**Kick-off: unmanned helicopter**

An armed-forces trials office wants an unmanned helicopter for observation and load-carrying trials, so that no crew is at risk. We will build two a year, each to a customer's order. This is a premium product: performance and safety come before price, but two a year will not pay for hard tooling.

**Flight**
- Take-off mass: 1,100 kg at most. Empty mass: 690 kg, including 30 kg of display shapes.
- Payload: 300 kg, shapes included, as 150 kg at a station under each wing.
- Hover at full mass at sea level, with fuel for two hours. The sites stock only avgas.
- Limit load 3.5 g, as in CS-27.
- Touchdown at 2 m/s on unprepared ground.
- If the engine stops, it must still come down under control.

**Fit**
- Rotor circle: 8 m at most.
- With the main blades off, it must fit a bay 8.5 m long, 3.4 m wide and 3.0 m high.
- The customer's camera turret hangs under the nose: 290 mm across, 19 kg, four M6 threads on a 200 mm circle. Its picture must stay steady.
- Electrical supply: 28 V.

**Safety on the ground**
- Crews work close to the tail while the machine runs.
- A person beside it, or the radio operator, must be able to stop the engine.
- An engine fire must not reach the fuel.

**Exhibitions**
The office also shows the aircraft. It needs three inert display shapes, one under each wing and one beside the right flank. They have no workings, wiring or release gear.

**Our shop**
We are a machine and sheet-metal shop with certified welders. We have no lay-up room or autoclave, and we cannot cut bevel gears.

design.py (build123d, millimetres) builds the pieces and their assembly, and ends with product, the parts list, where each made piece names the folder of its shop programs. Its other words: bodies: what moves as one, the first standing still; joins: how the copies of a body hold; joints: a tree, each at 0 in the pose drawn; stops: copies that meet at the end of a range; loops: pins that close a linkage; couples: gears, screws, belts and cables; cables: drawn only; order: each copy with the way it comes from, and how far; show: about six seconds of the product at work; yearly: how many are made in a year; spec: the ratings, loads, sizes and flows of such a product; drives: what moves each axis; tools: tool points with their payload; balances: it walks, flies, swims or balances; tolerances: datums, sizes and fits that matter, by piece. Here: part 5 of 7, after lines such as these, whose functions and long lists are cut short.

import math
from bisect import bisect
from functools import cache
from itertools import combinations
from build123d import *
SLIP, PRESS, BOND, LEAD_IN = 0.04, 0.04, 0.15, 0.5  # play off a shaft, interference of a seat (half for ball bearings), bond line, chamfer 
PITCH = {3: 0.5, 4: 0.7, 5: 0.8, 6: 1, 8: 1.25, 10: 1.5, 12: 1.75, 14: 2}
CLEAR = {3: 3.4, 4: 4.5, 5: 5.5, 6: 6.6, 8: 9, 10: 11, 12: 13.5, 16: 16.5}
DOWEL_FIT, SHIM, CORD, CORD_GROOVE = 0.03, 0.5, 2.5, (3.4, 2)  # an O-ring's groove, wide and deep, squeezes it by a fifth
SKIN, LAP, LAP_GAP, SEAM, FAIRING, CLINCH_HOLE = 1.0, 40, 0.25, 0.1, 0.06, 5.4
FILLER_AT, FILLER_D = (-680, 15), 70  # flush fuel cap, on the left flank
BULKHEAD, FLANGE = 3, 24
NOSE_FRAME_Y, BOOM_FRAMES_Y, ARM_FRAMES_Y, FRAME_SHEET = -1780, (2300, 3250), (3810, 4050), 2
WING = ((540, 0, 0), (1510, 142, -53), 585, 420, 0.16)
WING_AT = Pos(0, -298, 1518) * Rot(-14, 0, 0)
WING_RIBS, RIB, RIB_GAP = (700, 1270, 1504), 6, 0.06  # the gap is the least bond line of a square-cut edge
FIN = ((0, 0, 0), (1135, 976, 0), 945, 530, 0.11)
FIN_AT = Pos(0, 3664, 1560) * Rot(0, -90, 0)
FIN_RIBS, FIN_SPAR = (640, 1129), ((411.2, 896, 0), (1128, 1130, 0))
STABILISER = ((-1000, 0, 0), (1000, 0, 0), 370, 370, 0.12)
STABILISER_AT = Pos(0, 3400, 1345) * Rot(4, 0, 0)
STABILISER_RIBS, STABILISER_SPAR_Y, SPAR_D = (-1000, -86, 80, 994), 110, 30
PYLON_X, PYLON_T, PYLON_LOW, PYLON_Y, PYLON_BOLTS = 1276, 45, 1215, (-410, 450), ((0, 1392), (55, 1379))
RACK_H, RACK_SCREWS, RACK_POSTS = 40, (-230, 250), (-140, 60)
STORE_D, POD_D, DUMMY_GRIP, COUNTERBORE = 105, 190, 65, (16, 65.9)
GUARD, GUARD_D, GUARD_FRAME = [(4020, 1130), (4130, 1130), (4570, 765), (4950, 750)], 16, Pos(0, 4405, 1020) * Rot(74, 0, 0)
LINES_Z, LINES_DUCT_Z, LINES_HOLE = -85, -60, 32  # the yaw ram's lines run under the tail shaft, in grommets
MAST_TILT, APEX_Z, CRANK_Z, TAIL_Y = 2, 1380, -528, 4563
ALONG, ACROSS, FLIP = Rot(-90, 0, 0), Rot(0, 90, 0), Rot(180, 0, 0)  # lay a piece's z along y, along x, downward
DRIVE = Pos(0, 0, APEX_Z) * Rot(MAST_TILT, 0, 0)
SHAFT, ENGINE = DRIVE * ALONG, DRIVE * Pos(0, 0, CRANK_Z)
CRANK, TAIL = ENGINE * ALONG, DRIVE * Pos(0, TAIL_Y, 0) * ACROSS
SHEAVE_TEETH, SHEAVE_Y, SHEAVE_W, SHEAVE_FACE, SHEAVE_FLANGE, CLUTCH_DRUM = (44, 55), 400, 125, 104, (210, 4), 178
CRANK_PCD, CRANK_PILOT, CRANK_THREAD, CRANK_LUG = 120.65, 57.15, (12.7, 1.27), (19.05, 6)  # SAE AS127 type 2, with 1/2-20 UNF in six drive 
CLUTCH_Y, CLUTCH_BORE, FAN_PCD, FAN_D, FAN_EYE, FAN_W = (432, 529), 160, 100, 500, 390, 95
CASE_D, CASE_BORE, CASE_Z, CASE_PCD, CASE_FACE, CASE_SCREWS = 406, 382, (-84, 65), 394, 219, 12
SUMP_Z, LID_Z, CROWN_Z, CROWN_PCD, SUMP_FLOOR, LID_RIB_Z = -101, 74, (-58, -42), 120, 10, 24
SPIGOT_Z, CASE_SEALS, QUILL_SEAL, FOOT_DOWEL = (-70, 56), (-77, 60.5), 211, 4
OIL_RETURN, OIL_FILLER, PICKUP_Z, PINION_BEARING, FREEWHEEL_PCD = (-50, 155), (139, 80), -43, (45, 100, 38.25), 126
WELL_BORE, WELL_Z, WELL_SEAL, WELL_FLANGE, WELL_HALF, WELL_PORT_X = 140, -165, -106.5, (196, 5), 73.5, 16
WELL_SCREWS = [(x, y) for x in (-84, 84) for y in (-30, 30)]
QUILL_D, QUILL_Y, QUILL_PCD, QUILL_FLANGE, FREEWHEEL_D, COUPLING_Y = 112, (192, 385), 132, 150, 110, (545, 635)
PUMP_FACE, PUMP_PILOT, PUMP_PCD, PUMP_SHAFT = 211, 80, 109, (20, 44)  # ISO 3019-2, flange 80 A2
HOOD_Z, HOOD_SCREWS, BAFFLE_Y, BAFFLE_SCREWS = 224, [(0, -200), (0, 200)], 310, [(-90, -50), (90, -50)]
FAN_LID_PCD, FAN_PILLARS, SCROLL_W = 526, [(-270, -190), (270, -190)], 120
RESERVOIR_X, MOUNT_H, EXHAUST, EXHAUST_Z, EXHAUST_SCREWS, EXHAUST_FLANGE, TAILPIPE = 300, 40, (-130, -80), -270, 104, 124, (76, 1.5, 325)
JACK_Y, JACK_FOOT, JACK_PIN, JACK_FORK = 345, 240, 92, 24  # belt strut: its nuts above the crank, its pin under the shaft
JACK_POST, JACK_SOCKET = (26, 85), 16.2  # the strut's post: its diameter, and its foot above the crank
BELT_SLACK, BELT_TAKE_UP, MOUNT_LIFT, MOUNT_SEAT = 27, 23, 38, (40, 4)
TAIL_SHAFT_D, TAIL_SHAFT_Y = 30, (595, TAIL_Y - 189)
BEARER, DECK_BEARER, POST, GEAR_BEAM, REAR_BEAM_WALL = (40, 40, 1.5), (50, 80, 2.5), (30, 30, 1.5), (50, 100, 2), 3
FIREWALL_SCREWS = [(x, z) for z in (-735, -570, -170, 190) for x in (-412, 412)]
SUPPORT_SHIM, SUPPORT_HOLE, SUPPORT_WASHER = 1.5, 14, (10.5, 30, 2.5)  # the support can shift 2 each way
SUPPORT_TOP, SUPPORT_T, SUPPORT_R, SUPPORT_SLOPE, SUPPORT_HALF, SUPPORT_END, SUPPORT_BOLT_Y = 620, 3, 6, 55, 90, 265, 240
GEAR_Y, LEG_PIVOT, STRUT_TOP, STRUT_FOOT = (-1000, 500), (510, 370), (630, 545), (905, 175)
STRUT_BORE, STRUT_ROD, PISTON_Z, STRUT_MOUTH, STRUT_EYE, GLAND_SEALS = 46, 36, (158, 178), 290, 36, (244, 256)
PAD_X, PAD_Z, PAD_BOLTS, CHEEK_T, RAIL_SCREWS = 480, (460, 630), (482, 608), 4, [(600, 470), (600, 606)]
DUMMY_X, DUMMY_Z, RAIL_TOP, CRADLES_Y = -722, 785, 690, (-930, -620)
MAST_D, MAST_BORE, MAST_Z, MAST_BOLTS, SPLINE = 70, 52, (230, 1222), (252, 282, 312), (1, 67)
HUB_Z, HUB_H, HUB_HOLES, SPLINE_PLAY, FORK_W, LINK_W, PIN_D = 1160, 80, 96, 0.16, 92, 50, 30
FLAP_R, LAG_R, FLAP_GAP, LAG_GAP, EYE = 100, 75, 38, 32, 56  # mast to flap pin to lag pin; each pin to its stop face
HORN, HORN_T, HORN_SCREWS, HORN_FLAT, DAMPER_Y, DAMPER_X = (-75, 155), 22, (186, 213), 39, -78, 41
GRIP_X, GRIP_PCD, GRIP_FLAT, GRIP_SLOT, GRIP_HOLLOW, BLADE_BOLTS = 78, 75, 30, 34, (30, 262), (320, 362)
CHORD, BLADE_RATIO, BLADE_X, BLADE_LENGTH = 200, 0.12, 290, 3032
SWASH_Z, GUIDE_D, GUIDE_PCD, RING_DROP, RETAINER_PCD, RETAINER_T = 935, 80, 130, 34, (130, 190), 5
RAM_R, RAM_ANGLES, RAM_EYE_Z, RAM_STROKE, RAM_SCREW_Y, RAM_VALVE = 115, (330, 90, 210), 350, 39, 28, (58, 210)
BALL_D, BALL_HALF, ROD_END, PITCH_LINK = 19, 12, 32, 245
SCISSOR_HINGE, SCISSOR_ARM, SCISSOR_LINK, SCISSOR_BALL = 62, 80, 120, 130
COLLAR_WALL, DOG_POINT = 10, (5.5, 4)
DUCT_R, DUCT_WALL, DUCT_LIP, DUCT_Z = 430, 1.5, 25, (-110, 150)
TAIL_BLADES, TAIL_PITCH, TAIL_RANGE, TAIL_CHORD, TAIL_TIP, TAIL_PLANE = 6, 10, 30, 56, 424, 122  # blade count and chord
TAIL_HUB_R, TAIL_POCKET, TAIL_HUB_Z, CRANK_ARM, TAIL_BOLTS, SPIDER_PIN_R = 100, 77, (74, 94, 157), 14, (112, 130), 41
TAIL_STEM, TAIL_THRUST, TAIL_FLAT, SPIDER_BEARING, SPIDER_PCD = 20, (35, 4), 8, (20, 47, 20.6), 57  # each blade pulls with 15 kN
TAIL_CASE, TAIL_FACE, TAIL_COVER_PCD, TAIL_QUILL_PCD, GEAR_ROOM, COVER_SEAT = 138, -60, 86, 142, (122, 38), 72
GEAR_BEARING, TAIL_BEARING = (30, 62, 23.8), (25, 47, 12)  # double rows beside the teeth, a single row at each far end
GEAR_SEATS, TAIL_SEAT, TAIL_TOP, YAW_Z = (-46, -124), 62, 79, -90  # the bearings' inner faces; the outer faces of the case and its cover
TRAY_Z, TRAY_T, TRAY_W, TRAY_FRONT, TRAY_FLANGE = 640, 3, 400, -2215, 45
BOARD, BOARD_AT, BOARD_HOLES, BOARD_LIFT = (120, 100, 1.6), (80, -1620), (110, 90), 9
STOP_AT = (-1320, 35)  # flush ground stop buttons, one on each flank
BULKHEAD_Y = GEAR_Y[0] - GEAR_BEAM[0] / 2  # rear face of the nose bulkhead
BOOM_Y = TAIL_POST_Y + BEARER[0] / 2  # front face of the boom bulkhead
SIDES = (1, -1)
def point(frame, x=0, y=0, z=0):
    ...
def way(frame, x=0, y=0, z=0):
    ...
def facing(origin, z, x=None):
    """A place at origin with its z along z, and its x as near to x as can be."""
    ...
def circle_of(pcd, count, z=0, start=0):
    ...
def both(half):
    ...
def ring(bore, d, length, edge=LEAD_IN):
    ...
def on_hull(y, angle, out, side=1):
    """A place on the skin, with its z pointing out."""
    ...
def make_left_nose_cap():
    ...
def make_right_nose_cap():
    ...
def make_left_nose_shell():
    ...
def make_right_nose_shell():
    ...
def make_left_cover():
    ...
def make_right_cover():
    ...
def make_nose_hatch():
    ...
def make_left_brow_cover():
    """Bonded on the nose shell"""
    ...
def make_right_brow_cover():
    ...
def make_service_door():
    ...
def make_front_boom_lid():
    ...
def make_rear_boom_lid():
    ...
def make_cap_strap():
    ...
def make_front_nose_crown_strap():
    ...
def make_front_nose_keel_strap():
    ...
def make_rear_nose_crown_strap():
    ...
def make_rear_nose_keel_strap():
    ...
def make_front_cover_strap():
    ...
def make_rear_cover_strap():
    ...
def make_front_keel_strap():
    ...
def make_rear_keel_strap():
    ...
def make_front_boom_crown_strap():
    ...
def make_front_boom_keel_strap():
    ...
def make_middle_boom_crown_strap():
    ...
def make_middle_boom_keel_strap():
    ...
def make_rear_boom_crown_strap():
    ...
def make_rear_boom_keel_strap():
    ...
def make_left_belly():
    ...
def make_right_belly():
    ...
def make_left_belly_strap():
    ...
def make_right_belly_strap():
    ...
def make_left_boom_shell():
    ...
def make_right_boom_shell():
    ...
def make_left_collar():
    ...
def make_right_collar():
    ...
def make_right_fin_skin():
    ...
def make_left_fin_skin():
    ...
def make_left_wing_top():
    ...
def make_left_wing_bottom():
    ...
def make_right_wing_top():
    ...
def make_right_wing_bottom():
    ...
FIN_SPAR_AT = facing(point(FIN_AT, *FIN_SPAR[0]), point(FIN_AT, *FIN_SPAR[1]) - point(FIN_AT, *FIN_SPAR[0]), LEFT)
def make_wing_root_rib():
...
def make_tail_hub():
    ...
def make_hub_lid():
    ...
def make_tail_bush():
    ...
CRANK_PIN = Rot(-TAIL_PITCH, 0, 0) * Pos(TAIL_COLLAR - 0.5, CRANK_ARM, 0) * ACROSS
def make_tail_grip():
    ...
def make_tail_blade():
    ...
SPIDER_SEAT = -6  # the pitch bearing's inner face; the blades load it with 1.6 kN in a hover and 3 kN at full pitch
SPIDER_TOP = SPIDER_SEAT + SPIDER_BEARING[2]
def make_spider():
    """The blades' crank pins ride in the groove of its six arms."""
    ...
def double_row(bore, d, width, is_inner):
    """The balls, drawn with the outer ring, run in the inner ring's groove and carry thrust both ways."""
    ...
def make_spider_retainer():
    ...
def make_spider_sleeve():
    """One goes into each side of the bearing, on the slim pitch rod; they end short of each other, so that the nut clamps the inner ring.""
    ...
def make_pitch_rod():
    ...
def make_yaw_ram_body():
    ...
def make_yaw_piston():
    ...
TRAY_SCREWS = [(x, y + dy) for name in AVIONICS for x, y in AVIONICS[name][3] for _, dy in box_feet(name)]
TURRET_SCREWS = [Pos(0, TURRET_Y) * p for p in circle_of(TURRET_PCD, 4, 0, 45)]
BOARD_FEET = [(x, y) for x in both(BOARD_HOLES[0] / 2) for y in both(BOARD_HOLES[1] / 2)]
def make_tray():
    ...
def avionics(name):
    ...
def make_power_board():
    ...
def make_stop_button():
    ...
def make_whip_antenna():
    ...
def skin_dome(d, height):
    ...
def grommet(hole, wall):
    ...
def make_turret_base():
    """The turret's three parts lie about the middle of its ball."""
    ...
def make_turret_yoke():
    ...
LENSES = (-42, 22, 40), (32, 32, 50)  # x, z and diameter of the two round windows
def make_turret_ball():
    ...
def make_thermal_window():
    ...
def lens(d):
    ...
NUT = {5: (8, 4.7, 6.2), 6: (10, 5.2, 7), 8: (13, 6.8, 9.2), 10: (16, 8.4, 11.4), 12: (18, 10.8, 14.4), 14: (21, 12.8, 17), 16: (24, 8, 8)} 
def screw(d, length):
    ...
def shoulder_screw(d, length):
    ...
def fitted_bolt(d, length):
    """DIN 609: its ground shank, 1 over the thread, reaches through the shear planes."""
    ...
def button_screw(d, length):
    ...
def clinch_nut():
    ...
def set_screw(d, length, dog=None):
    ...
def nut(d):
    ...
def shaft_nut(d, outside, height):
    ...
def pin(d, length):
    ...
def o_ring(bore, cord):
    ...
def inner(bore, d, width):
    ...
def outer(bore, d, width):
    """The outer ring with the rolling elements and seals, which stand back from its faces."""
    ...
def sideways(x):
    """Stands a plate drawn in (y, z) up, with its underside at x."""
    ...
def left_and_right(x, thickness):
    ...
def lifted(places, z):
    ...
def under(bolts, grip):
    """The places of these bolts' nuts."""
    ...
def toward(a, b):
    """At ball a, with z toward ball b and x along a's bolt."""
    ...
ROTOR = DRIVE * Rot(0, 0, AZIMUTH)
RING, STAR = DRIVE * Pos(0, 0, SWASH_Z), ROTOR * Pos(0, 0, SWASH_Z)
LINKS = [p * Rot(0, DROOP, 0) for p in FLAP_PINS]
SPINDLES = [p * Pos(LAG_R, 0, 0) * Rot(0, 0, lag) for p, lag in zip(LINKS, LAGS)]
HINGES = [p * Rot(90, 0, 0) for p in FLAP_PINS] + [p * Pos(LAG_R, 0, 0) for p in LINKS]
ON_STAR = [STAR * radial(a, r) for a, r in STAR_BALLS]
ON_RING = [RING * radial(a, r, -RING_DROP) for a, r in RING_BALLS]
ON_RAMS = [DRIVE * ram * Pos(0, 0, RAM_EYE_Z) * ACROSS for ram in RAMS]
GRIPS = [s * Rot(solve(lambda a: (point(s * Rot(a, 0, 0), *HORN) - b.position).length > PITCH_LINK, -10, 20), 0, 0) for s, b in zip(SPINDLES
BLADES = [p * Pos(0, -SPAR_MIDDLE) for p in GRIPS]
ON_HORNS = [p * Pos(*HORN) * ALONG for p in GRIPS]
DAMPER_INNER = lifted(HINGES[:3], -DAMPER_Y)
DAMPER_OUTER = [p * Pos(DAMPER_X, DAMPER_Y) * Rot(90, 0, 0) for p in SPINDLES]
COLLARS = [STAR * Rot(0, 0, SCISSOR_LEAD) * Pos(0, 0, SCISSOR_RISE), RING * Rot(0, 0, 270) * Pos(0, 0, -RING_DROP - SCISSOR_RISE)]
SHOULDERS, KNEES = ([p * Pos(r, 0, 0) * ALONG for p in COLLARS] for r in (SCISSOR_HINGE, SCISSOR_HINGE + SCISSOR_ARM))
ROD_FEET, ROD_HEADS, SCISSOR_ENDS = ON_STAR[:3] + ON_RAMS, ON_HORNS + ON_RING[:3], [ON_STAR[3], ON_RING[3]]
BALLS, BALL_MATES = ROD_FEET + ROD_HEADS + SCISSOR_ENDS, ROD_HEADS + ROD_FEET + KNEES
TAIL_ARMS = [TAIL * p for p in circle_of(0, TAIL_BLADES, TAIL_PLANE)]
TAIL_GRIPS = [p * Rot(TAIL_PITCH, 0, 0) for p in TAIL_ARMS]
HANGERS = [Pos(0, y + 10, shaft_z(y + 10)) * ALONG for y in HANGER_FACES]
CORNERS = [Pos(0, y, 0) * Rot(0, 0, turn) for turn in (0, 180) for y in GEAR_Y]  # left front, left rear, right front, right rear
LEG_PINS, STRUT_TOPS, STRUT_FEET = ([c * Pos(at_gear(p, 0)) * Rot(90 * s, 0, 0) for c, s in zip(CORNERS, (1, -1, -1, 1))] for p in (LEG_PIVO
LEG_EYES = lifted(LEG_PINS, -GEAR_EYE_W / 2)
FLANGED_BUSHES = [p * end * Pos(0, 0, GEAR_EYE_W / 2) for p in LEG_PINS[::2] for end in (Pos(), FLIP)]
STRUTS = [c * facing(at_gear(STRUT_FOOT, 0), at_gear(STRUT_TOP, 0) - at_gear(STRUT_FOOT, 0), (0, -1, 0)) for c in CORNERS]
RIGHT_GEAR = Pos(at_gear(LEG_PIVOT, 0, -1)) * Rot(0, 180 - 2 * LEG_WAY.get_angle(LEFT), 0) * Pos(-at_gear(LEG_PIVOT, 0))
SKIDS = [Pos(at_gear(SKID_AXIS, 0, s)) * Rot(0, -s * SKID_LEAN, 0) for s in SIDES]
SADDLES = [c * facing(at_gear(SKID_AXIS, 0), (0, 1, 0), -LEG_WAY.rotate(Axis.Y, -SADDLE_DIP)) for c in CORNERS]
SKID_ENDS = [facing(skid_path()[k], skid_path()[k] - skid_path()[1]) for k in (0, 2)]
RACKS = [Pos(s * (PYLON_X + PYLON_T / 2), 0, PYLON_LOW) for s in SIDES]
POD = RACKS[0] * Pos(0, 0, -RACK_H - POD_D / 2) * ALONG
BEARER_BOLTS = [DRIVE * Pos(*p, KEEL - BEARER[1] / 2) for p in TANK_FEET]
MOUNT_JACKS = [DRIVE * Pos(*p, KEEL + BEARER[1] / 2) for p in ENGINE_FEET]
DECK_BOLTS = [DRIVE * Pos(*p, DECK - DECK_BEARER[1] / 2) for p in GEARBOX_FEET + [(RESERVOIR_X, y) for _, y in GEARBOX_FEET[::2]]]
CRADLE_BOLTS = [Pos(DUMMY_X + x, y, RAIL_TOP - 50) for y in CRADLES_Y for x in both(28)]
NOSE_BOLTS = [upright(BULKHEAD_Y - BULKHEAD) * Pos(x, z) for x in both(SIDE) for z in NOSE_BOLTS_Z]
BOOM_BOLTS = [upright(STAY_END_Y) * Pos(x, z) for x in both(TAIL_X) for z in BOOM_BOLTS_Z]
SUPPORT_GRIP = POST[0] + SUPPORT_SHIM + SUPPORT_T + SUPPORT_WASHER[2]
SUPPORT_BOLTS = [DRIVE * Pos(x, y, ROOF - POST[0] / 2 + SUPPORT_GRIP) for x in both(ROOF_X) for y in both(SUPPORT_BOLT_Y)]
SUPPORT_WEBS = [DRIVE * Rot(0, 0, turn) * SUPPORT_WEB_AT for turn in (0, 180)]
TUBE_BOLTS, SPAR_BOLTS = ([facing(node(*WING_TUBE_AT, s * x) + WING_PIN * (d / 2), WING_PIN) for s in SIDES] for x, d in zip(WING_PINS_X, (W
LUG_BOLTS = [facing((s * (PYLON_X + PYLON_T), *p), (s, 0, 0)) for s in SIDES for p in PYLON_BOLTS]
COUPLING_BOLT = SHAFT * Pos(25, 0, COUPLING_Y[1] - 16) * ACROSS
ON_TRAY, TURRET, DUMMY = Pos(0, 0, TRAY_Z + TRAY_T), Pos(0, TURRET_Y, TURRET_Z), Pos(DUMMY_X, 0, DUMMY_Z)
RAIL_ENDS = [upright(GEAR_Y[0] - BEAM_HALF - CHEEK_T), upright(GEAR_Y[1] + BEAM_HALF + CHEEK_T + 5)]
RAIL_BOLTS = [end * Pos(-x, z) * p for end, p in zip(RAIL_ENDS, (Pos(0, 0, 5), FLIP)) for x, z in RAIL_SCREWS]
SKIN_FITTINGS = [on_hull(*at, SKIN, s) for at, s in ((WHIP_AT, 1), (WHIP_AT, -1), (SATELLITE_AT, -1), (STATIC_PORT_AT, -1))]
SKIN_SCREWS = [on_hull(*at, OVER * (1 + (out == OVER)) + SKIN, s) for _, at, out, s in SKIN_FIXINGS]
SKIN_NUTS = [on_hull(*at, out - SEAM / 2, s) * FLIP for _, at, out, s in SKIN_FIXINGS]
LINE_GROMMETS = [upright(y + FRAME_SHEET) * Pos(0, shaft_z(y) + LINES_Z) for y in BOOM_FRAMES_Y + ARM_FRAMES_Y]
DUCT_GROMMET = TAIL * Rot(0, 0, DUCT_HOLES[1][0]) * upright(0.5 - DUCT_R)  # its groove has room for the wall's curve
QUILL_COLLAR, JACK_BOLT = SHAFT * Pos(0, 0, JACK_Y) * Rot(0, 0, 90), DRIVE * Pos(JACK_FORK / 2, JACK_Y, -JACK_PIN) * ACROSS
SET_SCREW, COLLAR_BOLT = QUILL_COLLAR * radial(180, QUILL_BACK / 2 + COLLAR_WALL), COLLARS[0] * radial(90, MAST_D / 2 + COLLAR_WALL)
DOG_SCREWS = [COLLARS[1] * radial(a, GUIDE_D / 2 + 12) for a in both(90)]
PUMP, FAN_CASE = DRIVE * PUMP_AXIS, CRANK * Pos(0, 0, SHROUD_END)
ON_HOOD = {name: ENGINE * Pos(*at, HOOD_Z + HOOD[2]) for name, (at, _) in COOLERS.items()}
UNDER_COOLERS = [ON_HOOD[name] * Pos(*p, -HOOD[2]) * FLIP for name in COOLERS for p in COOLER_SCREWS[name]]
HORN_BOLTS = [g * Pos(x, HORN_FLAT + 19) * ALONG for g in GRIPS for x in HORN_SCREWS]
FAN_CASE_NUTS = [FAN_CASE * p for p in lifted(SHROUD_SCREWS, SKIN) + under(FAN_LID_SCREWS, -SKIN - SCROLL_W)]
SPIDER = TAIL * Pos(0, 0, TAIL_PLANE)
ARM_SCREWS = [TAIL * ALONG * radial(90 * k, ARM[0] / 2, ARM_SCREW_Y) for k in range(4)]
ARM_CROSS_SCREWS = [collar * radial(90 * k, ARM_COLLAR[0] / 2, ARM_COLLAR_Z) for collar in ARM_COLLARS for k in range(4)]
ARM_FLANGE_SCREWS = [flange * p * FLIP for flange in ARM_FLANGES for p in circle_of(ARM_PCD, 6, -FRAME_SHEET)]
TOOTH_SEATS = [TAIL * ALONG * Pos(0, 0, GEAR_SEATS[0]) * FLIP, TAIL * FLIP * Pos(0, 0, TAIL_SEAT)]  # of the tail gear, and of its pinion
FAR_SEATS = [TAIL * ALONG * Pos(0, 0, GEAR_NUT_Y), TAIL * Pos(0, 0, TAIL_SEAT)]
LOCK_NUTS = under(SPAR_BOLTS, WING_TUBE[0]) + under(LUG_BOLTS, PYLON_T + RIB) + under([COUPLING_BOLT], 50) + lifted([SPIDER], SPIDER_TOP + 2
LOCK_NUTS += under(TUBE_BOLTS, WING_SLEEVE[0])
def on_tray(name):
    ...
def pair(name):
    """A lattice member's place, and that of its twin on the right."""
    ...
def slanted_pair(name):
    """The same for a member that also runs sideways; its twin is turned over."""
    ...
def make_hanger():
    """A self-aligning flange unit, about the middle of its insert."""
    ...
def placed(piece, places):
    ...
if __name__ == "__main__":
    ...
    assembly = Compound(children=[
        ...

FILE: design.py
        member_at("right_upper_stay") * make_right_upper_stay(),  # Right upper stay
        *placed(make_lower_stay(), slanted_pair("lower_stay")),  # Lower stay
        member_at("left_tail_diagonal") * make_left_tail_diagonal(),  # Left tail diagonal
        member_at("right_tail_diagonal") * make_right_tail_diagonal(),  # Right tail diagonal
        member_at("upper_brace") * make_upper_brace(),  # Upper brace
        member_at("lower_brace") * make_lower_brace(),  # Lower brace
        *placed(make_tail_post(), pair("tail_post")),  # Tail post
        *placed(make_bearer_sleeve(), BEARER_BOLTS + lifted(BOOM_BOLTS, -BEARER[1])),  # Bearer sleeve
        *placed(make_jack_sleeve(), lifted(MOUNT_JACKS, -BEARER[1])),  # Jack sleeve
        *placed(make_deck_sleeve(), DECK_BOLTS),  # Deck sleeve
        *placed(make_post_sleeve(), lifted(SUPPORT_BOLTS, -SUPPORT_GRIP) + lifted(NOSE_BOLTS, -POST[0] - BULKHEAD)),  # Post sleeve
        *placed(make_gear_pad(), [c * sideways(PAD_X - 12) for c in CORNERS]),  # Gear pad
        *placed(make_firewall_tab(), [FIREWALL * Pos(x, z, -5) * Rot(0, 0, 180 * (x < 0)) for x, z in FIREWALL_SCREWS]),  # Firewall tab
        FIREWALL * make_firewall(),  # Firewall
        *placed(make_firewall_cheek(), [FIREWALL * Pos(0, 0, FIREWALL_T), FIREWALL * Pos(0, 0, 2 * FIREWALL_T) * Rot(0, 180, 0)]),  # Firewall cheek
        FIREWALL * Pos(0, 0, FIREWALL_T) * make_firewall_seal(),  # Firewall seal
        *placed(screw(5, 6), [FIREWALL * Pos(*p, 2 * FIREWALL_T) for p in FIREWALL_SCREWS]),  # Firewall screw
        FIREWALL * Pos(*LOOM_PASS) * make_grommet(),  # Grommet
        FUEL_LINE * make_fuel_valve(),  # Fuel valve
        DRIVE * make_fuel_tank(),  # Fuel tank
        DRIVE * make_filler_neck(),  # Filler neck
        *placed(screw(10, 55), [p * FLIP for p in BEARER_BOLTS]),  # Bearer screw
        ENGINE * make_engine(),  # Engine
        CRANK * make_crank_flange(),  # Crank flange
        *placed(make_engine_mount(), lifted(MOUNT_JACKS, MOUNT_LIFT)),  # Engine mount
        *placed(make_mount_jack(), MOUNT_JACKS),  # Mount jack
        ENGINE * OUTLET * Pos(0, 0, -30) * make_tailpipe(),  # Tailpipe
        ENGINE * OUTLET * make_exhaust_flange(),  # Exhaust flange
        *placed(screw(8, 16), [ENGINE * OUTLET * p for p in circle_of(EXHAUST_SCREWS, 2, 3)]),  # Exhaust screw
        ENGINE * Pos(0, 0, HOOD_Z) * make_cooling_hood(),  # Cooling hood
        *placed(screw(8, 12), [ENGINE * Pos(*p, HOOD_Z + HOOD[2]) for p in HOOD_SCREWS] + [ENGINE * Pos(x, BAFFLE_Y + SKIN, z) * ALONG for x, z in BAFFLE_SCREWS]),  # Hood screw
        ENGINE * upright(-BAFFLE_Y) * make_front_baffle(),  # Front baffle
        ENGINE * upright(BAFFLE_Y + SKIN) * make_rear_baffle(),  # Rear baffle

        ENGINE * make_fan_shroud(),  # Fan shroud
        *placed(make_baffle_shelf(), [ENGINE * Pos(0, 0, SKIN) * turn for turn in (FLIP, Rot(0, 180, 0))]),  # Baffle shelf
        ON_HOOD["Oil cooler"] * make_oil_cooler(),  # Oil cooler
        ON_HOOD["Engine oil cooler"] * make_engine_oil_cooler(),  # Engine oil cooler
        *placed(screw(6, 12), UNDER_COOLERS + [FAN_CASE * Pos(x, -z, SKIN) for x, z in FAN_PILLARS]),  # Cooler screw
        FAN_CASE * Pos(0, 0, -SKIN) * make_shroud_flange(),  # Shroud flange
        FAN_CASE * make_fan_case_front(),  # Fan case front
        FAN_CASE * Pos(0, 0, SKIN) * make_fan_scroll(),  # Fan scroll
        FAN_CASE * Pos(0, 0, SKIN + SCROLL_W) * make_fan_case_back(),  # Fan case back
        FAN_CASE * Pos(0, 0, 2 * SKIN + SCROLL_W) * make_fan_case_lid(),  # Fan case lid
        *placed(clinch_nut(), FAN_CASE_NUTS),  # Fan case nut
        *placed(button_screw(4, 6), under(FAN_CASE_NUTS, 2 * SKIN)),  # Fan case screw
        *placed(make_fan_case_pillar(), [ENGINE * p for p in PILLAR_FEET]),  # Fan case pillar
        ENGINE * Pos(0, JACK_Y, JACK_POST[1]) * make_strut_post(),  # Strut post
        ENGINE * Pos(0, JACK_Y, JACK_FOOT) * make_belt_strut(),  # Belt strut
        *placed(nut(16), [ENGINE * Pos(0, JACK_Y, JACK_FOOT + k * NUT[16][2]) for k in (0, 1)] + MOUNT_JACKS + under(MOUNT_JACKS, BEARER[1])),  # Belt strut nut
        DRIVE * Pos(0, JACK_Y, -JACK_PIN) * make_strut_clevis(),  # Strut clevis
        QUILL_COLLAR * make_quill_collar(),  # Quill collar
        JACK_BOLT * screw(12, 40),  # Clevis bolt
        CRANK * make_clutch_shaft(),  # Clutch shaft
        *placed(make_crank_screw(), [CRANK * p for p in circle_of(CRANK_PCD, 6, CLUTCH_FLANGE)]),  # Crank screw
        CRANK * CLUTCH_KEY * key("clutch"),  # Clutch key
        CRANK * make_clutch_hub(),  # Clutch hub
        CRANK * make_engine_sheave(),  # Engine sheave
        CRANK * Pos(0, 0, CLUTCH_Y[1]) * make_fan(),  # Fan
        *placed(screw(8, 16), [CRANK * p for p in circle_of(FAN_PCD, 4, CLUTCH_Y[1] + 3)]),  # Fan screw
        SHAFT * make_belt(),  # Belt
        SHAFT * make_shaft_sheave(),  # Shaft sheave
        SHAFT * Pos(0, 0, SHEAVE_Y) * make_freewheel(),  # Freewheel
        SHAFT * Pos(0, 0, SHEAVE_Y) * make_freewheel_hub(),  # Freewheel hub
        *placed(screw(6, 20), [SHAFT * p * FLIP for p in circle_of(FREEWHEEL_PCD, 4, SHEAVE_Y - 8, 45)]),  # Freewheel screw
        SHAFT * SHEAVE_KEY * key("sheave"),  # Sheave key
        *placed(shaft_nut(40, 58, 11), [SHAFT * Pos(0, 0, SHEAVE_Y + SHEAVE_W), CRANK * Pos(0, 0, CLUTCH_NUT_Y)]),  # Sheave nut
        *placed(key("coupling"), [SHAFT * p for p in COUPLING_KEYS]),  # Coupling key
        SHAFT * make_coupling(),  # Coupling
        COUPLING_BOLT * shoulder_screw(10, 50),  # Coupling bolt
        DRIVE * make_gear_case(),  # Gear case
        DRIVE * make_sump(),  # Sump
        DRIVE * make_case_lid(),  # Case lid
        *placed(make_case_shim(), [DRIVE * Pos(0, 0, z) for z in (CASE_Z[0], CASE_Z[1] - SHIM)]),  # Case shim
        *placed(o_ring(CASE_BORE - 2 * CORD_GROOVE[1], CORD), [DRIVE * Pos(0, 0, z) for z in CASE_SEALS]),  # Case seal
        *placed(pin(6, 20), [DRIVE * p for p in lifted(SUMP_DOWELS, -10)]),  # Sump dowel
        *placed(screw(6, 20), [DRIVE * p * FLIP for p in case_screws(SUMP_Z + 7) + [Pos(*at, SUMP_Z - WELL_FLANGE[1]) for at in WELL_SCREWS]]),  # Sump screw
        *placed(screw(6, 20), [DRIVE * p for p in case_screws(LID_Z)]),  # Lid screw
        *placed(screw(10, 100), [p * FLIP for p in DECK_BOLTS]),  # Deck screw
        DRIVE * make_oil_well(),  # Oil well
        DRIVE * Pos(0, 0, WELL_SEAL) * o_ring(WELL_BORE - 2 * CORD_GROOVE[1], CORD),  # Well seal
        DRIVE * CHIP_DETECTOR * probe(12, 8, 26),  # Chip detector
        DRIVE * PICKUP * probe(12, 6, 17),  # Speed pickup
        DRIVE * Pos(*OIL_FILLER, LID_Z) * probe(16, 8, 20, 24),  # Oil filler
        DRIVE * STRAINER * probe(12, 10, 22, bore=7.5),  # Oil strainer
        *placed(make_hose_union(), [DRIVE * p for p in OIL_UNIONS] + [FUEL_LINE * FLIP]),  # Hose union
        *placed(probe(8, 4, 12, 18, 6, 1.5), [DRIVE * p for p in OIL_JETS]),  # Oil jet
        PUMP * make_gearbox_pump(),  # Gearbox pump
        PUMP * make_pump_shaft(),  # Pump shaft
        PUMP * make_pump_pinion(),  # Pump pinion
        PUMP * Pos(0, 0, PUMP_SEAL) * o_ring(PUMP_PILOT - 2 * CORD_GROOVE[1], CORD),  # Pump seal
        *placed(screw(10, 30), [PUMP * p for p in lifted(PUMP_SCREWS, 14)]),  # Pump screw
        DRIVE * Pos(RESERVOIR_X, 0, SUMP_Z + FOOT_DOWEL) * make_reservoir(),  # Hydraulic reservoir
        ROTOR * make_output_shaft(),  # Output shaft
        ROTOR * make_crown_wheel(),  # Crown wheel
        *placed(screw(12, 30), [ROTOR * p for p in circle_of(CROWN_PCD, 8, CROWN_Z[1])]),  # Crown screw
        DRIVE * Pos(0, 0, SUMP_Z) * inner(50, 80, 20),  # Sump bearing cone
        DRIVE * Pos(0, 0, SUMP_Z) * outer(50, 80, 20),  # Sump bearing cup
        DRIVE * Pos(0, 0, 62) * inner(60, 95, 23),  # Lift bearing cone
        DRIVE * Pos(0, 0, 62) * outer(60, 95, 23),  # Lift bearing cup
        DRIVE * Pos(0, 0, 92) * ring(60, 80, 8),  # Output seal
        SHAFT * make_pinion_shaft(),  # Pinion shaft
        SHAFT * make_quill(),  # Quill
        SHAFT * Pos(0, 0, CASE_FACE - SHIM) * make_quill_shim(),  # Quill shim
        SHAFT * Pos(0, 0, QUILL_SEAL) * o_ring(QUILL_D - 2 * CORD_GROOVE[1], CORD),  # Quill seal
        *placed(screw(8, 25), [SHAFT * p for p in lifted(QUILL_SCREWS, 12)]),  # Quill screw
        *placed(inner(*PINION_BEARING), [SHAFT * Pos(0, 0, y) for y in PINION_SEATS]),  # Pinion bearing cone
        *placed(outer(*PINION_BEARING), [SHAFT * Pos(0, 0, y) for y in PINION_SEATS]),  # Pinion bearing cup
        SHAFT * Pos(0, 0, QUILL_Y[0] + PINION_BEARING[2]) * make_pinion_spacer(),  # Pinion spacer
        SHAFT * Pos(0, 0, SEAL_ROOM_Y) * make_seal_sleeve(),  # Seal sleeve
        SHAFT * Pos(0, 0, QUILL_Y[1] - 8) * ring(55, PINION_BEARING[1], 8),  # Pinion seal
        ROTOR * make_mast(),  # Mast
        *placed(fitted_bolt(12, 90), [ROTOR * radial(0, (MAST_D - SLIP) / 2, z) for z in MAST_BOLTS]),  # Mast bolt
        *placed(nut(12), [ROTOR * radial(180, (MAST_D - SLIP) / 2, z) for z in MAST_BOLTS] + under([JACK_BOLT], JACK_FORK)),  # Mast bolt nut
        DRIVE * make_mast_support(),  # Mast support
        *placed(make_support_web(), SUPPORT_WEBS),  # Support web
        *placed(ring(CLEAR[10], 30, SUPPORT_SHIM, 0), lifted(SUPPORT_BOLTS, POST[0] - SUPPORT_GRIP)),  # Support shim
        *placed(ring(*SUPPORT_WASHER, 0), lifted(SUPPORT_BOLTS, -SUPPORT_WASHER[2])),  # Support washer
        *placed(screw(10, 50), SUPPORT_BOLTS + NOSE_BOLTS),  # Module bolt
        *placed(nut(10), under(SUPPORT_BOLTS, SUPPORT_GRIP) + under(NOSE_BOLTS, POST[0] + BULKHEAD)),  # Module nut
        DRIVE * make_swash_guide(),  # Swash guide
        *placed(screw(8, 14), [DRIVE * p * FLIP for p in circle_of(GUIDE_PCD, 4, SUPPORT_TOP - SUPPORT_T, 45)]),  # Guide screw
        DRIVE * Pos(0, 0, SUPPORT_TOP) * inner(MAST_D, 100, 16),  # Mast bearing inner
        DRIVE * Pos(0, 0, SUPPORT_TOP) * outer(MAST_D, 100, 16),  # Mast bearing outer
        RING * ball_ring(104, 56, GUIDE_D),  # Swash ball
        RING * ball_race(120, 36, 104),  # Swash ball race
        RING * make_swash_ring(),  # Swash ring
        STAR * make_swash_star(),  # Swash star
        RING * Pos(0, 0, -8) * inner(140, 175, 26),  # Swash bearing inner
        RING * Pos(0, 0, -8) * outer(140, 175, 26),  # Swash bearing outer
        RING * Pos(0, 0, 18) * make_ring_retainer(),  # Ring retainer
        STAR * Pos(0, 0, 18) * make_star_retainer(),  # Star retainer
        *placed(screw(4, 12), [on * p for on, pcd in zip((RING, STAR), RETAINER_PCD) for p in circle_of(pcd, 4, 18 + RETAINER_T, 45)]),  # Retainer screw
        COLLARS[0] * make_drive_collar(),  # Drive collar
        COLLARS[1] * make_guide_collar(),  # Guide collar
        SET_SCREW * set_screw(8, 10),  # Collar screw
        *placed(set_screw(8, 12, DOG_POINT), DOG_SCREWS),  # Guide collar screw
        COLLAR_BOLT * shoulder_screw(8, MAST_D + 2 * COLLAR_WALL),  # Drive collar bolt
        *placed(nut(6), under([COLLAR_BOLT], MAST_D + 2 * COLLAR_WALL)),  # Drive collar nut
        ROTOR * Pos(0, 0, GUIDE_TOP + 2) * make_mast_boot(),  # Mast boot
        *placed(make_scissor_arm(), [c * Pos(SCISSOR_HINGE, 0) for c in COLLARS]),  # Scissor arm
        *placed(make_scissor_link(), [facing(k.position, b.position - k.position, way(k, x=1)) for k, b in zip(KNEES, SCISSOR_ENDS)]),  # Scissor link
        *placed(pin(8, 36), lifted(SHOULDERS + KNEES, -18)),  # Scissor pin
        *placed(make_ram_body(), [DRIVE * ram for ram in RAMS]),  # Ram body
        *placed(make_ram_rod(), [DRIVE * ram for ram in RAMS]),  # Ram rod
        *placed(screw(8, 20), [DRIVE * ram * Pos(0, y, LID_Z + 10) for ram in RAMS for y in both(RAM_SCREW_Y)]),  # Ram screw
        *placed(make_pitch_link(), map(toward, ON_STAR, ON_HORNS)),  # Pitch link
        *placed(make_push_rod(), map(toward, ON_RAMS, ON_RING)),  # Push rod
        *placed(make_rod_end(), map(toward, BALLS, BALL_MATES)),  # Rod end
        *placed(make_ball(), BALLS),  # Rod end ball
        *placed(screw(8, 40), lifted(BALLS + DAMPER_INNER, BALL_HALF)),  # Ball screw
        ROTOR * Pos(0, 0, HUB_Z) * make_hub(),  # Hub
        *placed(make_split_cone(), [ROTOR * p for p in circle_of(0, 2, NECK_Z)]),  # Split cone
        ROTOR * Pos(0, 0, HUB_Z + CONE_BACK) * FLIP * make_hub_cone(),  # Hub cone
        ROTOR * Pos(0, 0, HUB_Z + CONE_BACK) * shaft_nut(60, 80, 13),  # Mast nut
        ROTOR * Pos(0, 0, MAST_Z[1]) * make_mast_cap(),  # Mast cap
        *placed(make_hinge_link(), LINKS),  # Hinge link
        *placed(make_hinge_pin(), lifted(HINGES, FORK_W / 2)),  # Hinge pin
        *placed(pin(4, 12), [p * PIN_DOWEL for p in lifted(HINGES, FORK_W / 2 - 7)]),  # Hinge dowel
        *placed(shaft_nut(25, 38, 9), under(HINGES, FORK_W / 2) + [FAR_SEATS[0] * FLIP]),  # Hinge nut
        *placed(make_hinge_bush(), [p * t * Pos(0, 0, w / 2) for p, w in zip(HINGES, [LINK_W] * 3 + [EYE] * 3) for t in (Pos(), FLIP)]),  # Hinge bush
        *placed(make_spindle(), SPINDLES),  # Spindle
        *placed(make_grip_cap(), [p * ACROSS for p in GRIPS]),  # Grip cap
        *placed(ring(35 + PRESS / 2 + SLIP, 42, 16), [p * radial(0, 67) for p in GRIPS]),  # Grip needle bearing
        *placed(ring(35.5, 62 - PRESS - SLIP, 12), [p * radial(0, GRIP_X + 6) for p in GRIPS]),  # Thrust bearing cage
        *placed(ring(35, 61, 6), [p * radial(0, GRIP_X + 18) for p in SPINDLES]),  # Thrust bearing washer
        *placed(make_grip_spacer(), [p * radial(0, GRIP_X + 24) for p in SPINDLES]),  # Grip spacer
        *placed(inner(35, 62, 14), [p * radial(0, 134) for p in SPINDLES]),  # Grip bearing inner
        *placed(outer(35, 62, 14), [p * radial(0, 134) for p in GRIPS]),  # Grip bearing outer
        *placed(shaft_nut(30, 49, 20), [p * radial(0, 148) for p in SPINDLES]),  # Spindle nut
        *placed(make_grip(), GRIPS),  # Grip
        *placed(make_grease_cup(), [g * GREASE_CUP for g in GRIPS]),  # Grease cup
        *placed(screw(8, 35), [g * ACROSS * p * FLIP for g in GRIPS for p in lifted(GRIP_SCREWS, 66.2 - GRIP_X)] + HORN_BOLTS),  # Grip screw
        *placed(make_pitch_horn(), GRIPS),  # Pitch horn
        *placed(make_damper_body(), map(toward, DAMPER_INNER, DAMPER_OUTER)),  # Damper body
        *placed(make_damper_rod(), map(toward, DAMPER_OUTER, DAMPER_INNER)),  # Damper rod
        *placed(make_ball(), DAMPER_INNER + DAMPER_OUTER),  # Damper ball
        *placed(make_damper_post(), lifted(DAMPER_OUTER, DAMPER_Y + EYE / 2)),  # Damper post
        *placed(screw(8, 75), lifted(DAMPER_OUTER, BALL_HALF)),  # Damper screw
        *placed(make_main_blade(), BLADES),  # Main blade
        *placed(make_blade_core(), BLADES),  # Blade core
        *placed(make_blade_skin(), [g * p for g in BLADES for p in (Pos(), Pos(2 * BLADE_X + BLADE_LENGTH, 0) * Rot(0, 180, 0))]),  # Blade skin
        *placed(make_root_doubler(), BLADES),  # Root doubler
        *placed(make_lower_root_doubler(), BLADES),  # Lower root doubler
        *placed(fitted_bolt(14, 80), [g * Pos(x, 0, GRIP_FLAT) for g in GRIPS for x in BLADE_BOLTS]),  # Blade bolt
        *placed(nut(14), [g * Pos(x, 0, -GRIP_FLAT) * FLIP for g in GRIPS for x in BLADE_BOLTS]),  # Blade nut
        make_left_boom_shell(),  # Left boom shell
        make_right_boom_shell(),  # Right boom shell
        upright(BOOM_Y + FRAME_SHEET) * make_boom_bulkhead(),  # Boom bulkhead
        *placed(make_boom_fitting(), under(BOOM_BOLTS, BEARER[0] + FRAME_SHEET)),  # Boom fitting
        *placed(make_boom_web(), left_and_right(BOOM_WEB_X - RIB, RIB)),  # Boom web
        *placed(screw(10, 65), BOOM_BOLTS),  # Boom bolt
        upright(BOOM_FRAMES_Y[0] + FRAME_SHEET) * make_front_boom_frame(),  # Front boom frame
        upright(BOOM_FRAMES_Y[1] + FRAME_SHEET) * make_rear_boom_frame(),  # Rear boom frame
        upright(ARM_FRAMES_Y[0] + FRAME_SHEET) * make_front_arm_frame(),  # Front arm frame
        upright(ARM_FRAMES_Y[1] + FRAME_SHEET) * make_rear_arm_frame(),  # Rear arm frame
        TAIL * make_duct_ring(),  # Duct ring
        make_tail_guard(),  # Tail guard
        GUARD_FRAME * make_guard_frame(),  # Guard frame
        *placed(grommet(LINES_HOLE, FRAME_SHEET), LINE_GROMMETS),  # Line grommet
        DUCT_GROMMET * grommet(LINES_HOLE, DUCT_WALL + 0.5),  # Duct grommet
        *placed(nut(16), [upright(ARM_FRAMES_Y[1]) * Pos(0, GUARD[0][1]) * p for p in (Pos(), Pos(0, 0, -FRAME_SHEET) * FLIP)]),  # Guard nut
        FIN_AT * make_left_fin_skin(),  # Left fin skin
        FIN_AT * make_right_fin_skin(),  # Right fin skin
        member_at("fin_spar") * make_fin_spar(),  # Fin spar
        FIN_SPAR_AT * make_fin_foot(),  # Fin foot
        FIN_AT * sideways(FIN_RIBS[0]) * make_fin_rib(),  # Fin rib
        FIN_AT * sideways(FIN_RIBS[1]) * make_fin_tip_rib(),  # Fin tip rib
        *placed(make_stabiliser_skin(), [STABILISER_AT * Rot(0, a, 0) for a in (0, 180)]),  # Stabiliser skin
        member_at("stabiliser_spar") * make_stabiliser_spar(),  # Stabiliser spar
        *placed(make_stabiliser_rib(), [STABILISER_AT * sideways(x) for x in STABILISER_RIBS[1:3]]),  # Stabiliser rib
        *placed(make_stabiliser_bearer(), [sideways(x) for x in STABILISER_RIBS[1:3]]),  # Stabiliser bearer
        *placed(make_stabiliser_tip(), [STABILISER_AT * sideways(x) for x in STABILISER_RIBS[::3]]),  # Stabiliser tip
        *placed(make_stabiliser_nose_rod(), [STABILISER_AT * in_nose(STABILISER, x + RIB + 4) for x in STABILISER_RIBS[::2]]),  # Stabiliser nose rod
        *placed(make_nose_rod(), [WING_AT * in_nose(WING, WING_RIBS[0] + 20, s) for s in (Vector, opposite)] + [FIN_AT * in_nose(FIN, x - 450) for x in FIN_RIBS]),  # Nose rod
        member_at("tail_shaft") * make_tail_shaft(),  # Tail shaft
        SHAFT * make_shaft_plug(),  # Shaft plug
        TAIL * ALONG * Pos(0, 0, TAIL_SHAFT_Y[1] - TAIL_Y) * make_shaft_socket(),  # Shaft socket
        *placed(make_hanger(), HANGERS),  # Hanger
        *placed(ball_ring(44, 20, TAIL_SHAFT_D), [p * Rot(MAST_TILT, 0, 0) for p in HANGERS]),  # Hanger insert
        *placed(screw(8, 14), [p * Pos(x, 0, -10 - FRAME_SHEET) * FLIP for p in HANGERS for x in both(45)]),  # Hanger screw
        member_at("tail_arm") * make_tail_arm(),  # Tail arm

        *placed(make_arm_collar(), ARM_COLLARS),  # Arm collar
        *placed(screw(8, 16), ARM_SCREWS + ARM_CROSS_SCREWS + ARM_FLANGE_SCREWS),  # Arm screw
        TAIL * make_tail_case(),  # Tail case
        TAIL * ALONG * Pos(0, 0, TAIL_BACK) * probe(12, 8, 13, 9),  # Grease plug
        TAIL * ALONG * Pos(0, 0, TAIL_FACE) * make_tail_shim(),  # Tail shim
        TAIL * ALONG * make_tail_quill(),  # Tail quill
        *placed(screw(6, 20), [TAIL * p for p in lifted(TAIL_QUILL_SCREWS, 8)]),  # Tail quill screw
        TAIL * FLIP * make_tail_cover(),  # Tail cover
        *placed(screw(5, 40), [TAIL * FLIP * p for p in circle_of(TAIL_COVER_PCD, 4, 10 - YAW_Z, 45)]),  # Yaw ram screw
        TAIL * ALONG * make_tail_gear(),  # Tail gear
        TAIL * make_tail_pinion(),  # Tail pinion
        *placed(double_row(*GEAR_BEARING, True), TOOTH_SEATS),  # Tail bearing inner
        *placed(double_row(*GEAR_BEARING, False), TOOTH_SEATS),  # Tail bearing outer
        *placed(inner(*TAIL_BEARING), FAR_SEATS),  # Tail rotor bearing inner
        *placed(outer(*TAIL_BEARING), FAR_SEATS),  # Tail rotor bearing outer
        TAIL * Pos(0, 0, TAIL_HUB_Z[1]) * shaft_nut(20, 32, 9),  # Tail nut
        TAIL * make_tail_hub(),  # Tail hub
        TAIL * Pos(0, 0, TAIL_HUB_Z[2]) * make_hub_lid(),  # Hub lid
        *placed(screw(4, 10), [TAIL * p for p in circle_of(184, 3, TAIL_HUB_Z[2] + 3, 30)]),  # Hub lid screw
        *placed(make_tail_bush(), [p * radial(0, TAIL_POCKET) for p in TAIL_ARMS]),  # Tail bush
        *placed(ring(TAIL_STEM + 0.05, *TAIL_THRUST, 0), [p * radial(0, TAIL_POCKET - TAIL_THRUST[1]) for p in TAIL_ARMS]),  # Tail thrust bearing
        *placed(make_tail_grip(), TAIL_GRIPS),  # Tail grip
        *placed(pin(6, 16), [p * CRANK_PIN * FLIP for p in TAIL_GRIPS]),  # Crank pin
        *placed(make_tail_blade(), TAIL_GRIPS),  # Tail blade
        *placed(shoulder_screw(6, 2 * TAIL_FLAT), [p * Pos(x, 0, TAIL_FLAT) for p in TAIL_GRIPS for x in TAIL_BOLTS]),  # Tail blade screw
        *placed(nut(5), [p * Pos(x, 0, -TAIL_FLAT) * FLIP for p in TAIL_GRIPS for x in TAIL_BOLTS]),  # Tail blade nut
        SPIDER * make_spider(),  # Spider
        *placed(pin(8, 55), [TAIL * p for p in circle_of(2 * SPIDER_PIN_R, 2, TAIL_HUB_Z[1] - 8, 90)]),  # Spider pin
        SPIDER * Pos(0, 0, SPIDER_SEAT) * double_row(*SPIDER_BEARING, True),  # Spider bearing inner
        SPIDER * Pos(0, 0, SPIDER_SEAT) * double_row(*SPIDER_BEARING, False),  # Spider bearing outer
        *placed(make_spider_sleeve(), [SPIDER * Pos(0, 0, SPIDER_SEAT), SPIDER * Pos(0, 0, SPIDER_TOP) * FLIP]),  # Spider sleeve
        SPIDER * Pos(0, 0, SPIDER_TOP) * make_spider_retainer(),  # Spider retainer
        *placed(screw(4, 10), [SPIDER * p for p in circle_of(SPIDER_PCD, 4, SPIDER_TOP + 3, 45)]),  # Spider screw
        TAIL * make_pitch_rod(),  # Pitch rod
        TAIL * make_yaw_ram_body(),  # Yaw ram body
        TAIL * make_yaw_piston(),  # Yaw piston
        upright(BULKHEAD_Y) * make_nose_bulkhead(),  # Nose bulkhead
        upright(NOSE_FRAME_Y + FRAME_SHEET) * make_nose_frame(),  # Nose frame
        Pos(0, 0, TRAY_Z) * make_tray(),  # Tray
        *placed(avionics("Battery"), on_tray("Battery")),  # Battery
        *placed(avionics("Fuse box"), on_tray("Fuse box")),  # Fuse box
        *placed(avionics("Flight computer"), on_tray("Flight computer")),  # Flight computer
        *placed(avionics("Backup battery"), on_tray("Backup battery")),  # Backup battery
        *placed(avionics("Radio"), on_tray("Radio")),  # Radio
        *placed(avionics("Inertial unit"), on_tray("Inertial unit")),  # Inertial unit
        *placed(screw(6, 12), [Pos(*p, TRAY_Z) * FLIP for p in TRAY_SCREWS] + [ON_TRAY * p for p in TURRET_SCREWS]),  # Tray screw
        ON_TRAY * Pos(*BOARD_AT, BOARD_LIFT) * make_power_board(),  # Power board
        *placed(ring(3, 4.2, TRAY_T + BOARD_LIFT, 0), [Pos(*BOARD_AT, TRAY_Z) * Pos(*p) for p in BOARD_FEET]),  # Standoff
        *placed(screw(3, 8), [ON_TRAY * Pos(*BOARD_AT, BOARD_LIFT + BOARD[2]) * Pos(*p) for p in BOARD_FEET]),  # Board screw
        *placed(make_stop_button(), [on_hull(*STOP_AT, SKIN, s) for s in SIDES]),  # Stop button
        *placed(ring(22, 29, 6), [on_hull(*STOP_AT, -LAP_GAP, s) * FLIP for s in SIDES]),  # Button nut
        TURRET * make_turret_base(),  # Turret base
        TURRET * make_turret_yoke(),  # Turret yoke
        TURRET * make_turret_ball(),  # Turret ball
        TURRET * make_thermal_window(),  # Thermal window
        TURRET * upright(-114) * Pos(*LENSES[0][:2]) * lens(LENSES[0][2]),  # Red window
        TURRET * upright(-114) * Pos(*LENSES[1][:2]) * lens(LENSES[1][2]),  # Camera window
        make_left_nose_cap(),  # Left nose cap
        make_right_nose_cap(),  # Right nose cap
        make_left_nose_shell(),  # Left nose shell
        make_right_nose_shell(),  # Right nose shell
        make_left_cover(),  # Left cover
        make_right_cover(),  # Right cover
        make_left_belly(),  # Left belly
        make_right_belly(),  # Right belly
        make_left_belly_strap(),  # Left belly strap
        make_right_belly_strap(),  # Right belly strap
        make_nose_hatch(),  # Nose hatch
        make_left_brow_cover(),  # Left brow cover
        make_right_brow_cover(),  # Right brow cover
        make_service_door(),  # Service door
        make_front_boom_lid(),  # Front boom lid
        make_rear_boom_lid(),  # Rear boom lid
        make_cap_strap(),  # Cap strap
        make_front_nose_crown_strap(),  # Front nose crown strap
        make_front_nose_keel_strap(),  # Front nose keel strap
        make_rear_nose_crown_strap(),  # Rear nose crown strap
        make_rear_nose_keel_strap(),  # Rear nose keel strap
        make_front_cover_strap(),  # Front cover strap
        make_rear_cover_strap(),  # Rear cover strap
        make_front_keel_strap(),  # Front keel strap
        make_rear_keel_strap(),  # Rear keel strap
        make_front_boom_crown_strap(),  # Front boom crown strap
        make_front_boom_keel_strap(),  # Front boom keel strap
        make_middle_boom_crown_strap(),  # Middle boom crown strap
        make_middle_boom_keel_strap(),  # Middle boom keel strap
        make_rear_boom_crown_strap(),  # Rear boom crown strap
        make_rear_boom_keel_strap(),  # Rear boom keel strap
        on_hull(*FILLER_AT, 0) * grommet(FILLER_D + 6, SKIN),  # Filler grommet
        *placed(make_whip_antenna(), SKIN_FITTINGS[:2]),  # Whip antenna
        SKIN_FITTINGS[2] * skin_dome(57, 16),  # Satellite antenna
        SKIN_FITTINGS[3] * skin_dome(26, 9),  # Static port
        *placed(ring(12, 19, 5), under(SKIN_FITTINGS, SKIN + BOND)),  # Fitting nut
        make_left_collar(),  # Left collar
        make_right_collar(),  # Right collar
        *placed(button_screw(4, 6), SKIN_SCREWS),  # Skin screw
        *placed(clinch_nut(), SKIN_NUTS),  # Skin nut
        WING_AT * make_left_wing_top(),  # Left wing top
        WING_AT * make_left_wing_bottom(),  # Left wing bottom
        WING_AT * make_right_wing_top(),  # Right wing top
        WING_AT * make_right_wing_bottom(),  # Right wing bottom
        make_left_wing_spar(),  # Left wing spar
        make_right_wing_spar(),  # Right wing spar
        *placed(make_wing_root_rib(), [WING_AT * p for p in left_and_right(WING_RIBS[0], RIB)]),  # Wing root rib
        *placed(make_pylon_rib(), [WING_AT * p for p in left_and_right(WING_RIBS[1], RIB)]),  # Pylon rib
        *placed(make_wing_tip_rib(), [WING_AT * p for p in left_and_right(WING_RIBS[2], RIB)]),  # Wing tip rib
        *placed(make_pylon(), left_and_right(PYLON_X, PYLON_T)),  # Pylon
        *placed(make_pylon_side(), lifted(left_and_right(PYLON_X, PYLON_T), PYLON_T - SKIN)),  # Pylon side
        *placed(shoulder_screw(10, 65), TUBE_BOLTS),  # Wing tube bolt
        *placed(shoulder_screw(10, 60), SPAR_BOLTS),  # Wing bolt
        *placed(screw(8, 65), LUG_BOLTS),  # Pylon bolt
        *placed(nut(8), LOCK_NUTS),  # Lock nut
        *placed(make_hanger_bar(), [p * sideways(0) for p in RACKS]),  # Hanger bar
        *placed(screw(10, 45), [p * Pos(0, y, -20) * FLIP for p in RACKS for y in RACK_SCREWS]),  # Bar screw
        *placed(screw(8, 80), [p * Pos(0, y, -RACK_H - DUMMY_GRIP) * FLIP for p in RACKS for y in RACK_POSTS]),  # Dummy screw
        POD * make_green_dummy(),  # Green dummy
        *placed(make_dummy_former(), [POD * Pos(0, 0, y) for y in RACK_POSTS]),  # Dummy former
        POD * Pos(0, 0, POD_Y[0] + POD_CAP) * FLIP * make_dummy_nose(),  # Dummy nose
        POD * Pos(0, 0, POD_Y[1] - POD_CAP) * make_dummy_tail(),  # Dummy tail
        RACKS[1] * Pos(0, 0, -RACK_H - STORE_D / 2) * ALONG * make_blue_dummy(),  # Blue dummy
        *placed(make_bracket_web(), [c * sideways(PAD_X) for c in CORNERS]),  # Bracket web
        *placed(make_bracket_cheek(), [c * upright(y) for c in CORNERS for y in (-BEAM_HALF, BEAM_HALF + CHEEK_T)]),  # Bracket cheek
        *placed(screw(12, 20), [c * sideways(PAD_X + 8) * Pos(0, z) for c in CORNERS for z in PAD_BOLTS]),  # Bracket screw
        *placed(make_skid(), SKIDS),  # Skid
        *placed(make_skid_plug(), [s * p for s in SKIDS for p in SKID_ENDS]),  # Skid plug
        *placed(make_skid_saddle(), SADDLES),  # Skid saddle
        *placed(make_leg(), [c * Pos(0, -GEAR_Y[0]) * member_at("leg") for c in CORNERS]),  # Leg
        *placed(make_drag_stay(), [p * member_at("drag_stay") for p in (Pos(), RIGHT_GEAR)]),  # Drag stay
        *placed(make_leg_eye(), LEG_EYES),  # Leg eye
        *placed(make_leg_bush(), LEG_EYES[1::2]),  # Leg bush
        *placed(make_flanged_leg_bush(), FLANGED_BUSHES),  # Flanged leg bush
        *placed(make_strut_lug(), [c * facing(at_gear(STRUT_FOOT, 6), (0, -1, 0), LEG_WAY) for c in CORNERS]),  # Strut lug
        *placed(make_strut_barrel(), STRUTS),  # Strut barrel
        *placed(make_strut_rod(), STRUTS),  # Strut rod
        *placed(make_strut_orifice(), lifted(STRUTS, PISTON_Z[0])),  # Strut orifice
        *placed(make_strut_gland(), STRUTS),  # Strut gland
        *placed(make_strut_eye(), [p * ACROSS for p in lifted(STRUTS, strut_length())]),  # Strut eye
        *placed(o_ring(STRUT_ROD, 3), lifted(STRUTS, GLAND_SEALS[0])),  # Rod seal
        *placed(o_ring(STRUT_BORE - 5, 3), lifted(STRUTS, GLAND_SEALS[1])),  # Gland seal
        *placed(make_charging_valve(), [p * CHARGING_PORT for p in STRUTS]),  # Charging valve
        *placed(make_gear_pin(), lifted(LEG_PINS + STRUT_TOPS + STRUT_FEET, BEAM_HALF + CHEEK_T)),  # Gear pin
        *placed(nut(12), under(LEG_PINS + STRUT_TOPS + STRUT_FEET, BEAM_HALF + CHEEK_T)),  # Gear nut
        member_at("side_rail") * make_side_rail(),  # Side rail
        *placed(make_rail_sleeve(), CRADLE_BOLTS),  # Rail sleeve
        RAIL_ENDS[0] * make_front_rail_plate(),  # Front rail plate
        RAIL_ENDS[1] * make_rear_rail_plate(),  # Rear rail plate
        *placed(screw(8, 20), RAIL_BOLTS),  # Rail screw
        *placed(make_cradle(), [DUMMY * upright(y + 20) for y in CRADLES_Y]),  # Cradle
        *placed(screw(8, 65), [p * FLIP for p in CRADLE_BOLTS]),  # Cradle screw
        DUMMY * ALONG * make_dummy_body(),  # Dummy body
        *placed(make_dummy_rod(), [DUMMY * ALONG * p for p in circle_of(DUMMY_PCD, 4, DUMMY_Y[0] + 15, 45)]),  # Dummy rod
        DUMMY * ALONG * Pos(0, 0, DUMMY_Y[0]) * make_dummy_tip(),  # Dummy tip
        DUMMY * upright(-550) * make_dummy_hump(),  # Dummy hump
        DUMMY * upright(-835) * make_dummy_box(),  # Dummy box
        DUMMY * sideways(166) * Pos(-905, 190) * make_dummy_plate(),  # Dummy plate
    ])


# ================================================================ the product
def each(name, first=1, last=None):
    """Copies 1 to first of a piece, or first to last."""
    return [f"{name}-{k}" for k in (range(1, first + 1) if last is None else range(first, last + 1))]


def of(k, *names):
    return [f"{name}-{k}" for name in names]


def share(name, k, count):
    """The k-th set of count copies."""
    return each(name, count * (k - 1) + 1, count * k)


def made(material, finish, *names, **more):
    return {name: {"folder": name.lower().replace(" ", "_"), "material": material, "finish": finish, **more} for name in names}


def bought(what, finish, material, **parts):
    """The parts of one bought unit, each with its grams."""
    return {name.replace("_", " "): {"bought": what, "finish": finish, "material": material, "grams": grams} for name, grams in parts.items()}


def threads(places, d, length, male=False, pitch=None):
    """Threads that run from each place along its -z."""
    return [{"male": male, "d": d, "pitch": pitch or PITCH[d], "from": point(p), "to": point(p, z=-length)} for p in places]


SHEET, LIGHT, STRONG = "aluminium 5052-H32", "aluminium 6061-T6", "aluminium 7075-T6"
STEEL, ALLOY, RACE, GEAR = "structural steel S355", "alloy steel 42CrMo4", "bearing steel 100Cr6", "case-hardening steel 16MnCr5"
GREY, PALE, BLACK, GREEN, BRIGHT = "#8b9094 paint", "#b4b6b2 paint", "#202224 paint", "#2f3a2c paint", "aluminium"
ARMS, WINGS, FOUR, SIX = (1, 2, 3), ((1, "Left"), (2, "Right")), range(1, 5), range(1, TAIL_BLADES + 1)
DOUBLERS = ("Root doubler", "Lower root doubler")

# 42CrMo4 bar and tube come quenched and tempered; the bent spars and the tail guard are hardened and tempered after bending
PIECES = {
    **made(STEEL, BLACK, "Keel tube", "Deck tube", "Hoop", "Front waist tube", "Rear waist tube", "Wing post", "Wing sleeve", "Side diagonal"),
    **made(STEEL, BLACK, *(f"{side} {name}" for _, side in WINGS for name in ("roof diagonal", "upper stay", "tail diagonal"))),
    **made(STEEL, BLACK, "Nose diagonal", "Nose tube", "Nose post", "Gear beam", "Tank bearer", "Engine bearer", "Gearbox bearer", "Roof rail"),
    **made(STEEL, BLACK, "Upper diagonal", "Roof brace", "Deck brace", "Lower stay", "Upper brace", "Lower brace", "Tail post", "Gear pad", "Firewall tab", "Mast support", "Support web"),
    **made(STEEL, GREY, "Bracket web", "Bracket cheek", "Skid", "Skid saddle", "Leg", "Drag stay", "Leg eye", "Strut lug"),
    **made(STEEL, BLACK, "Tail shaft", "Shaft plug", "Shaft socket", "Bearer sleeve", "Jack sleeve", "Deck sleeve", "Post sleeve", "Rear gear beam"),
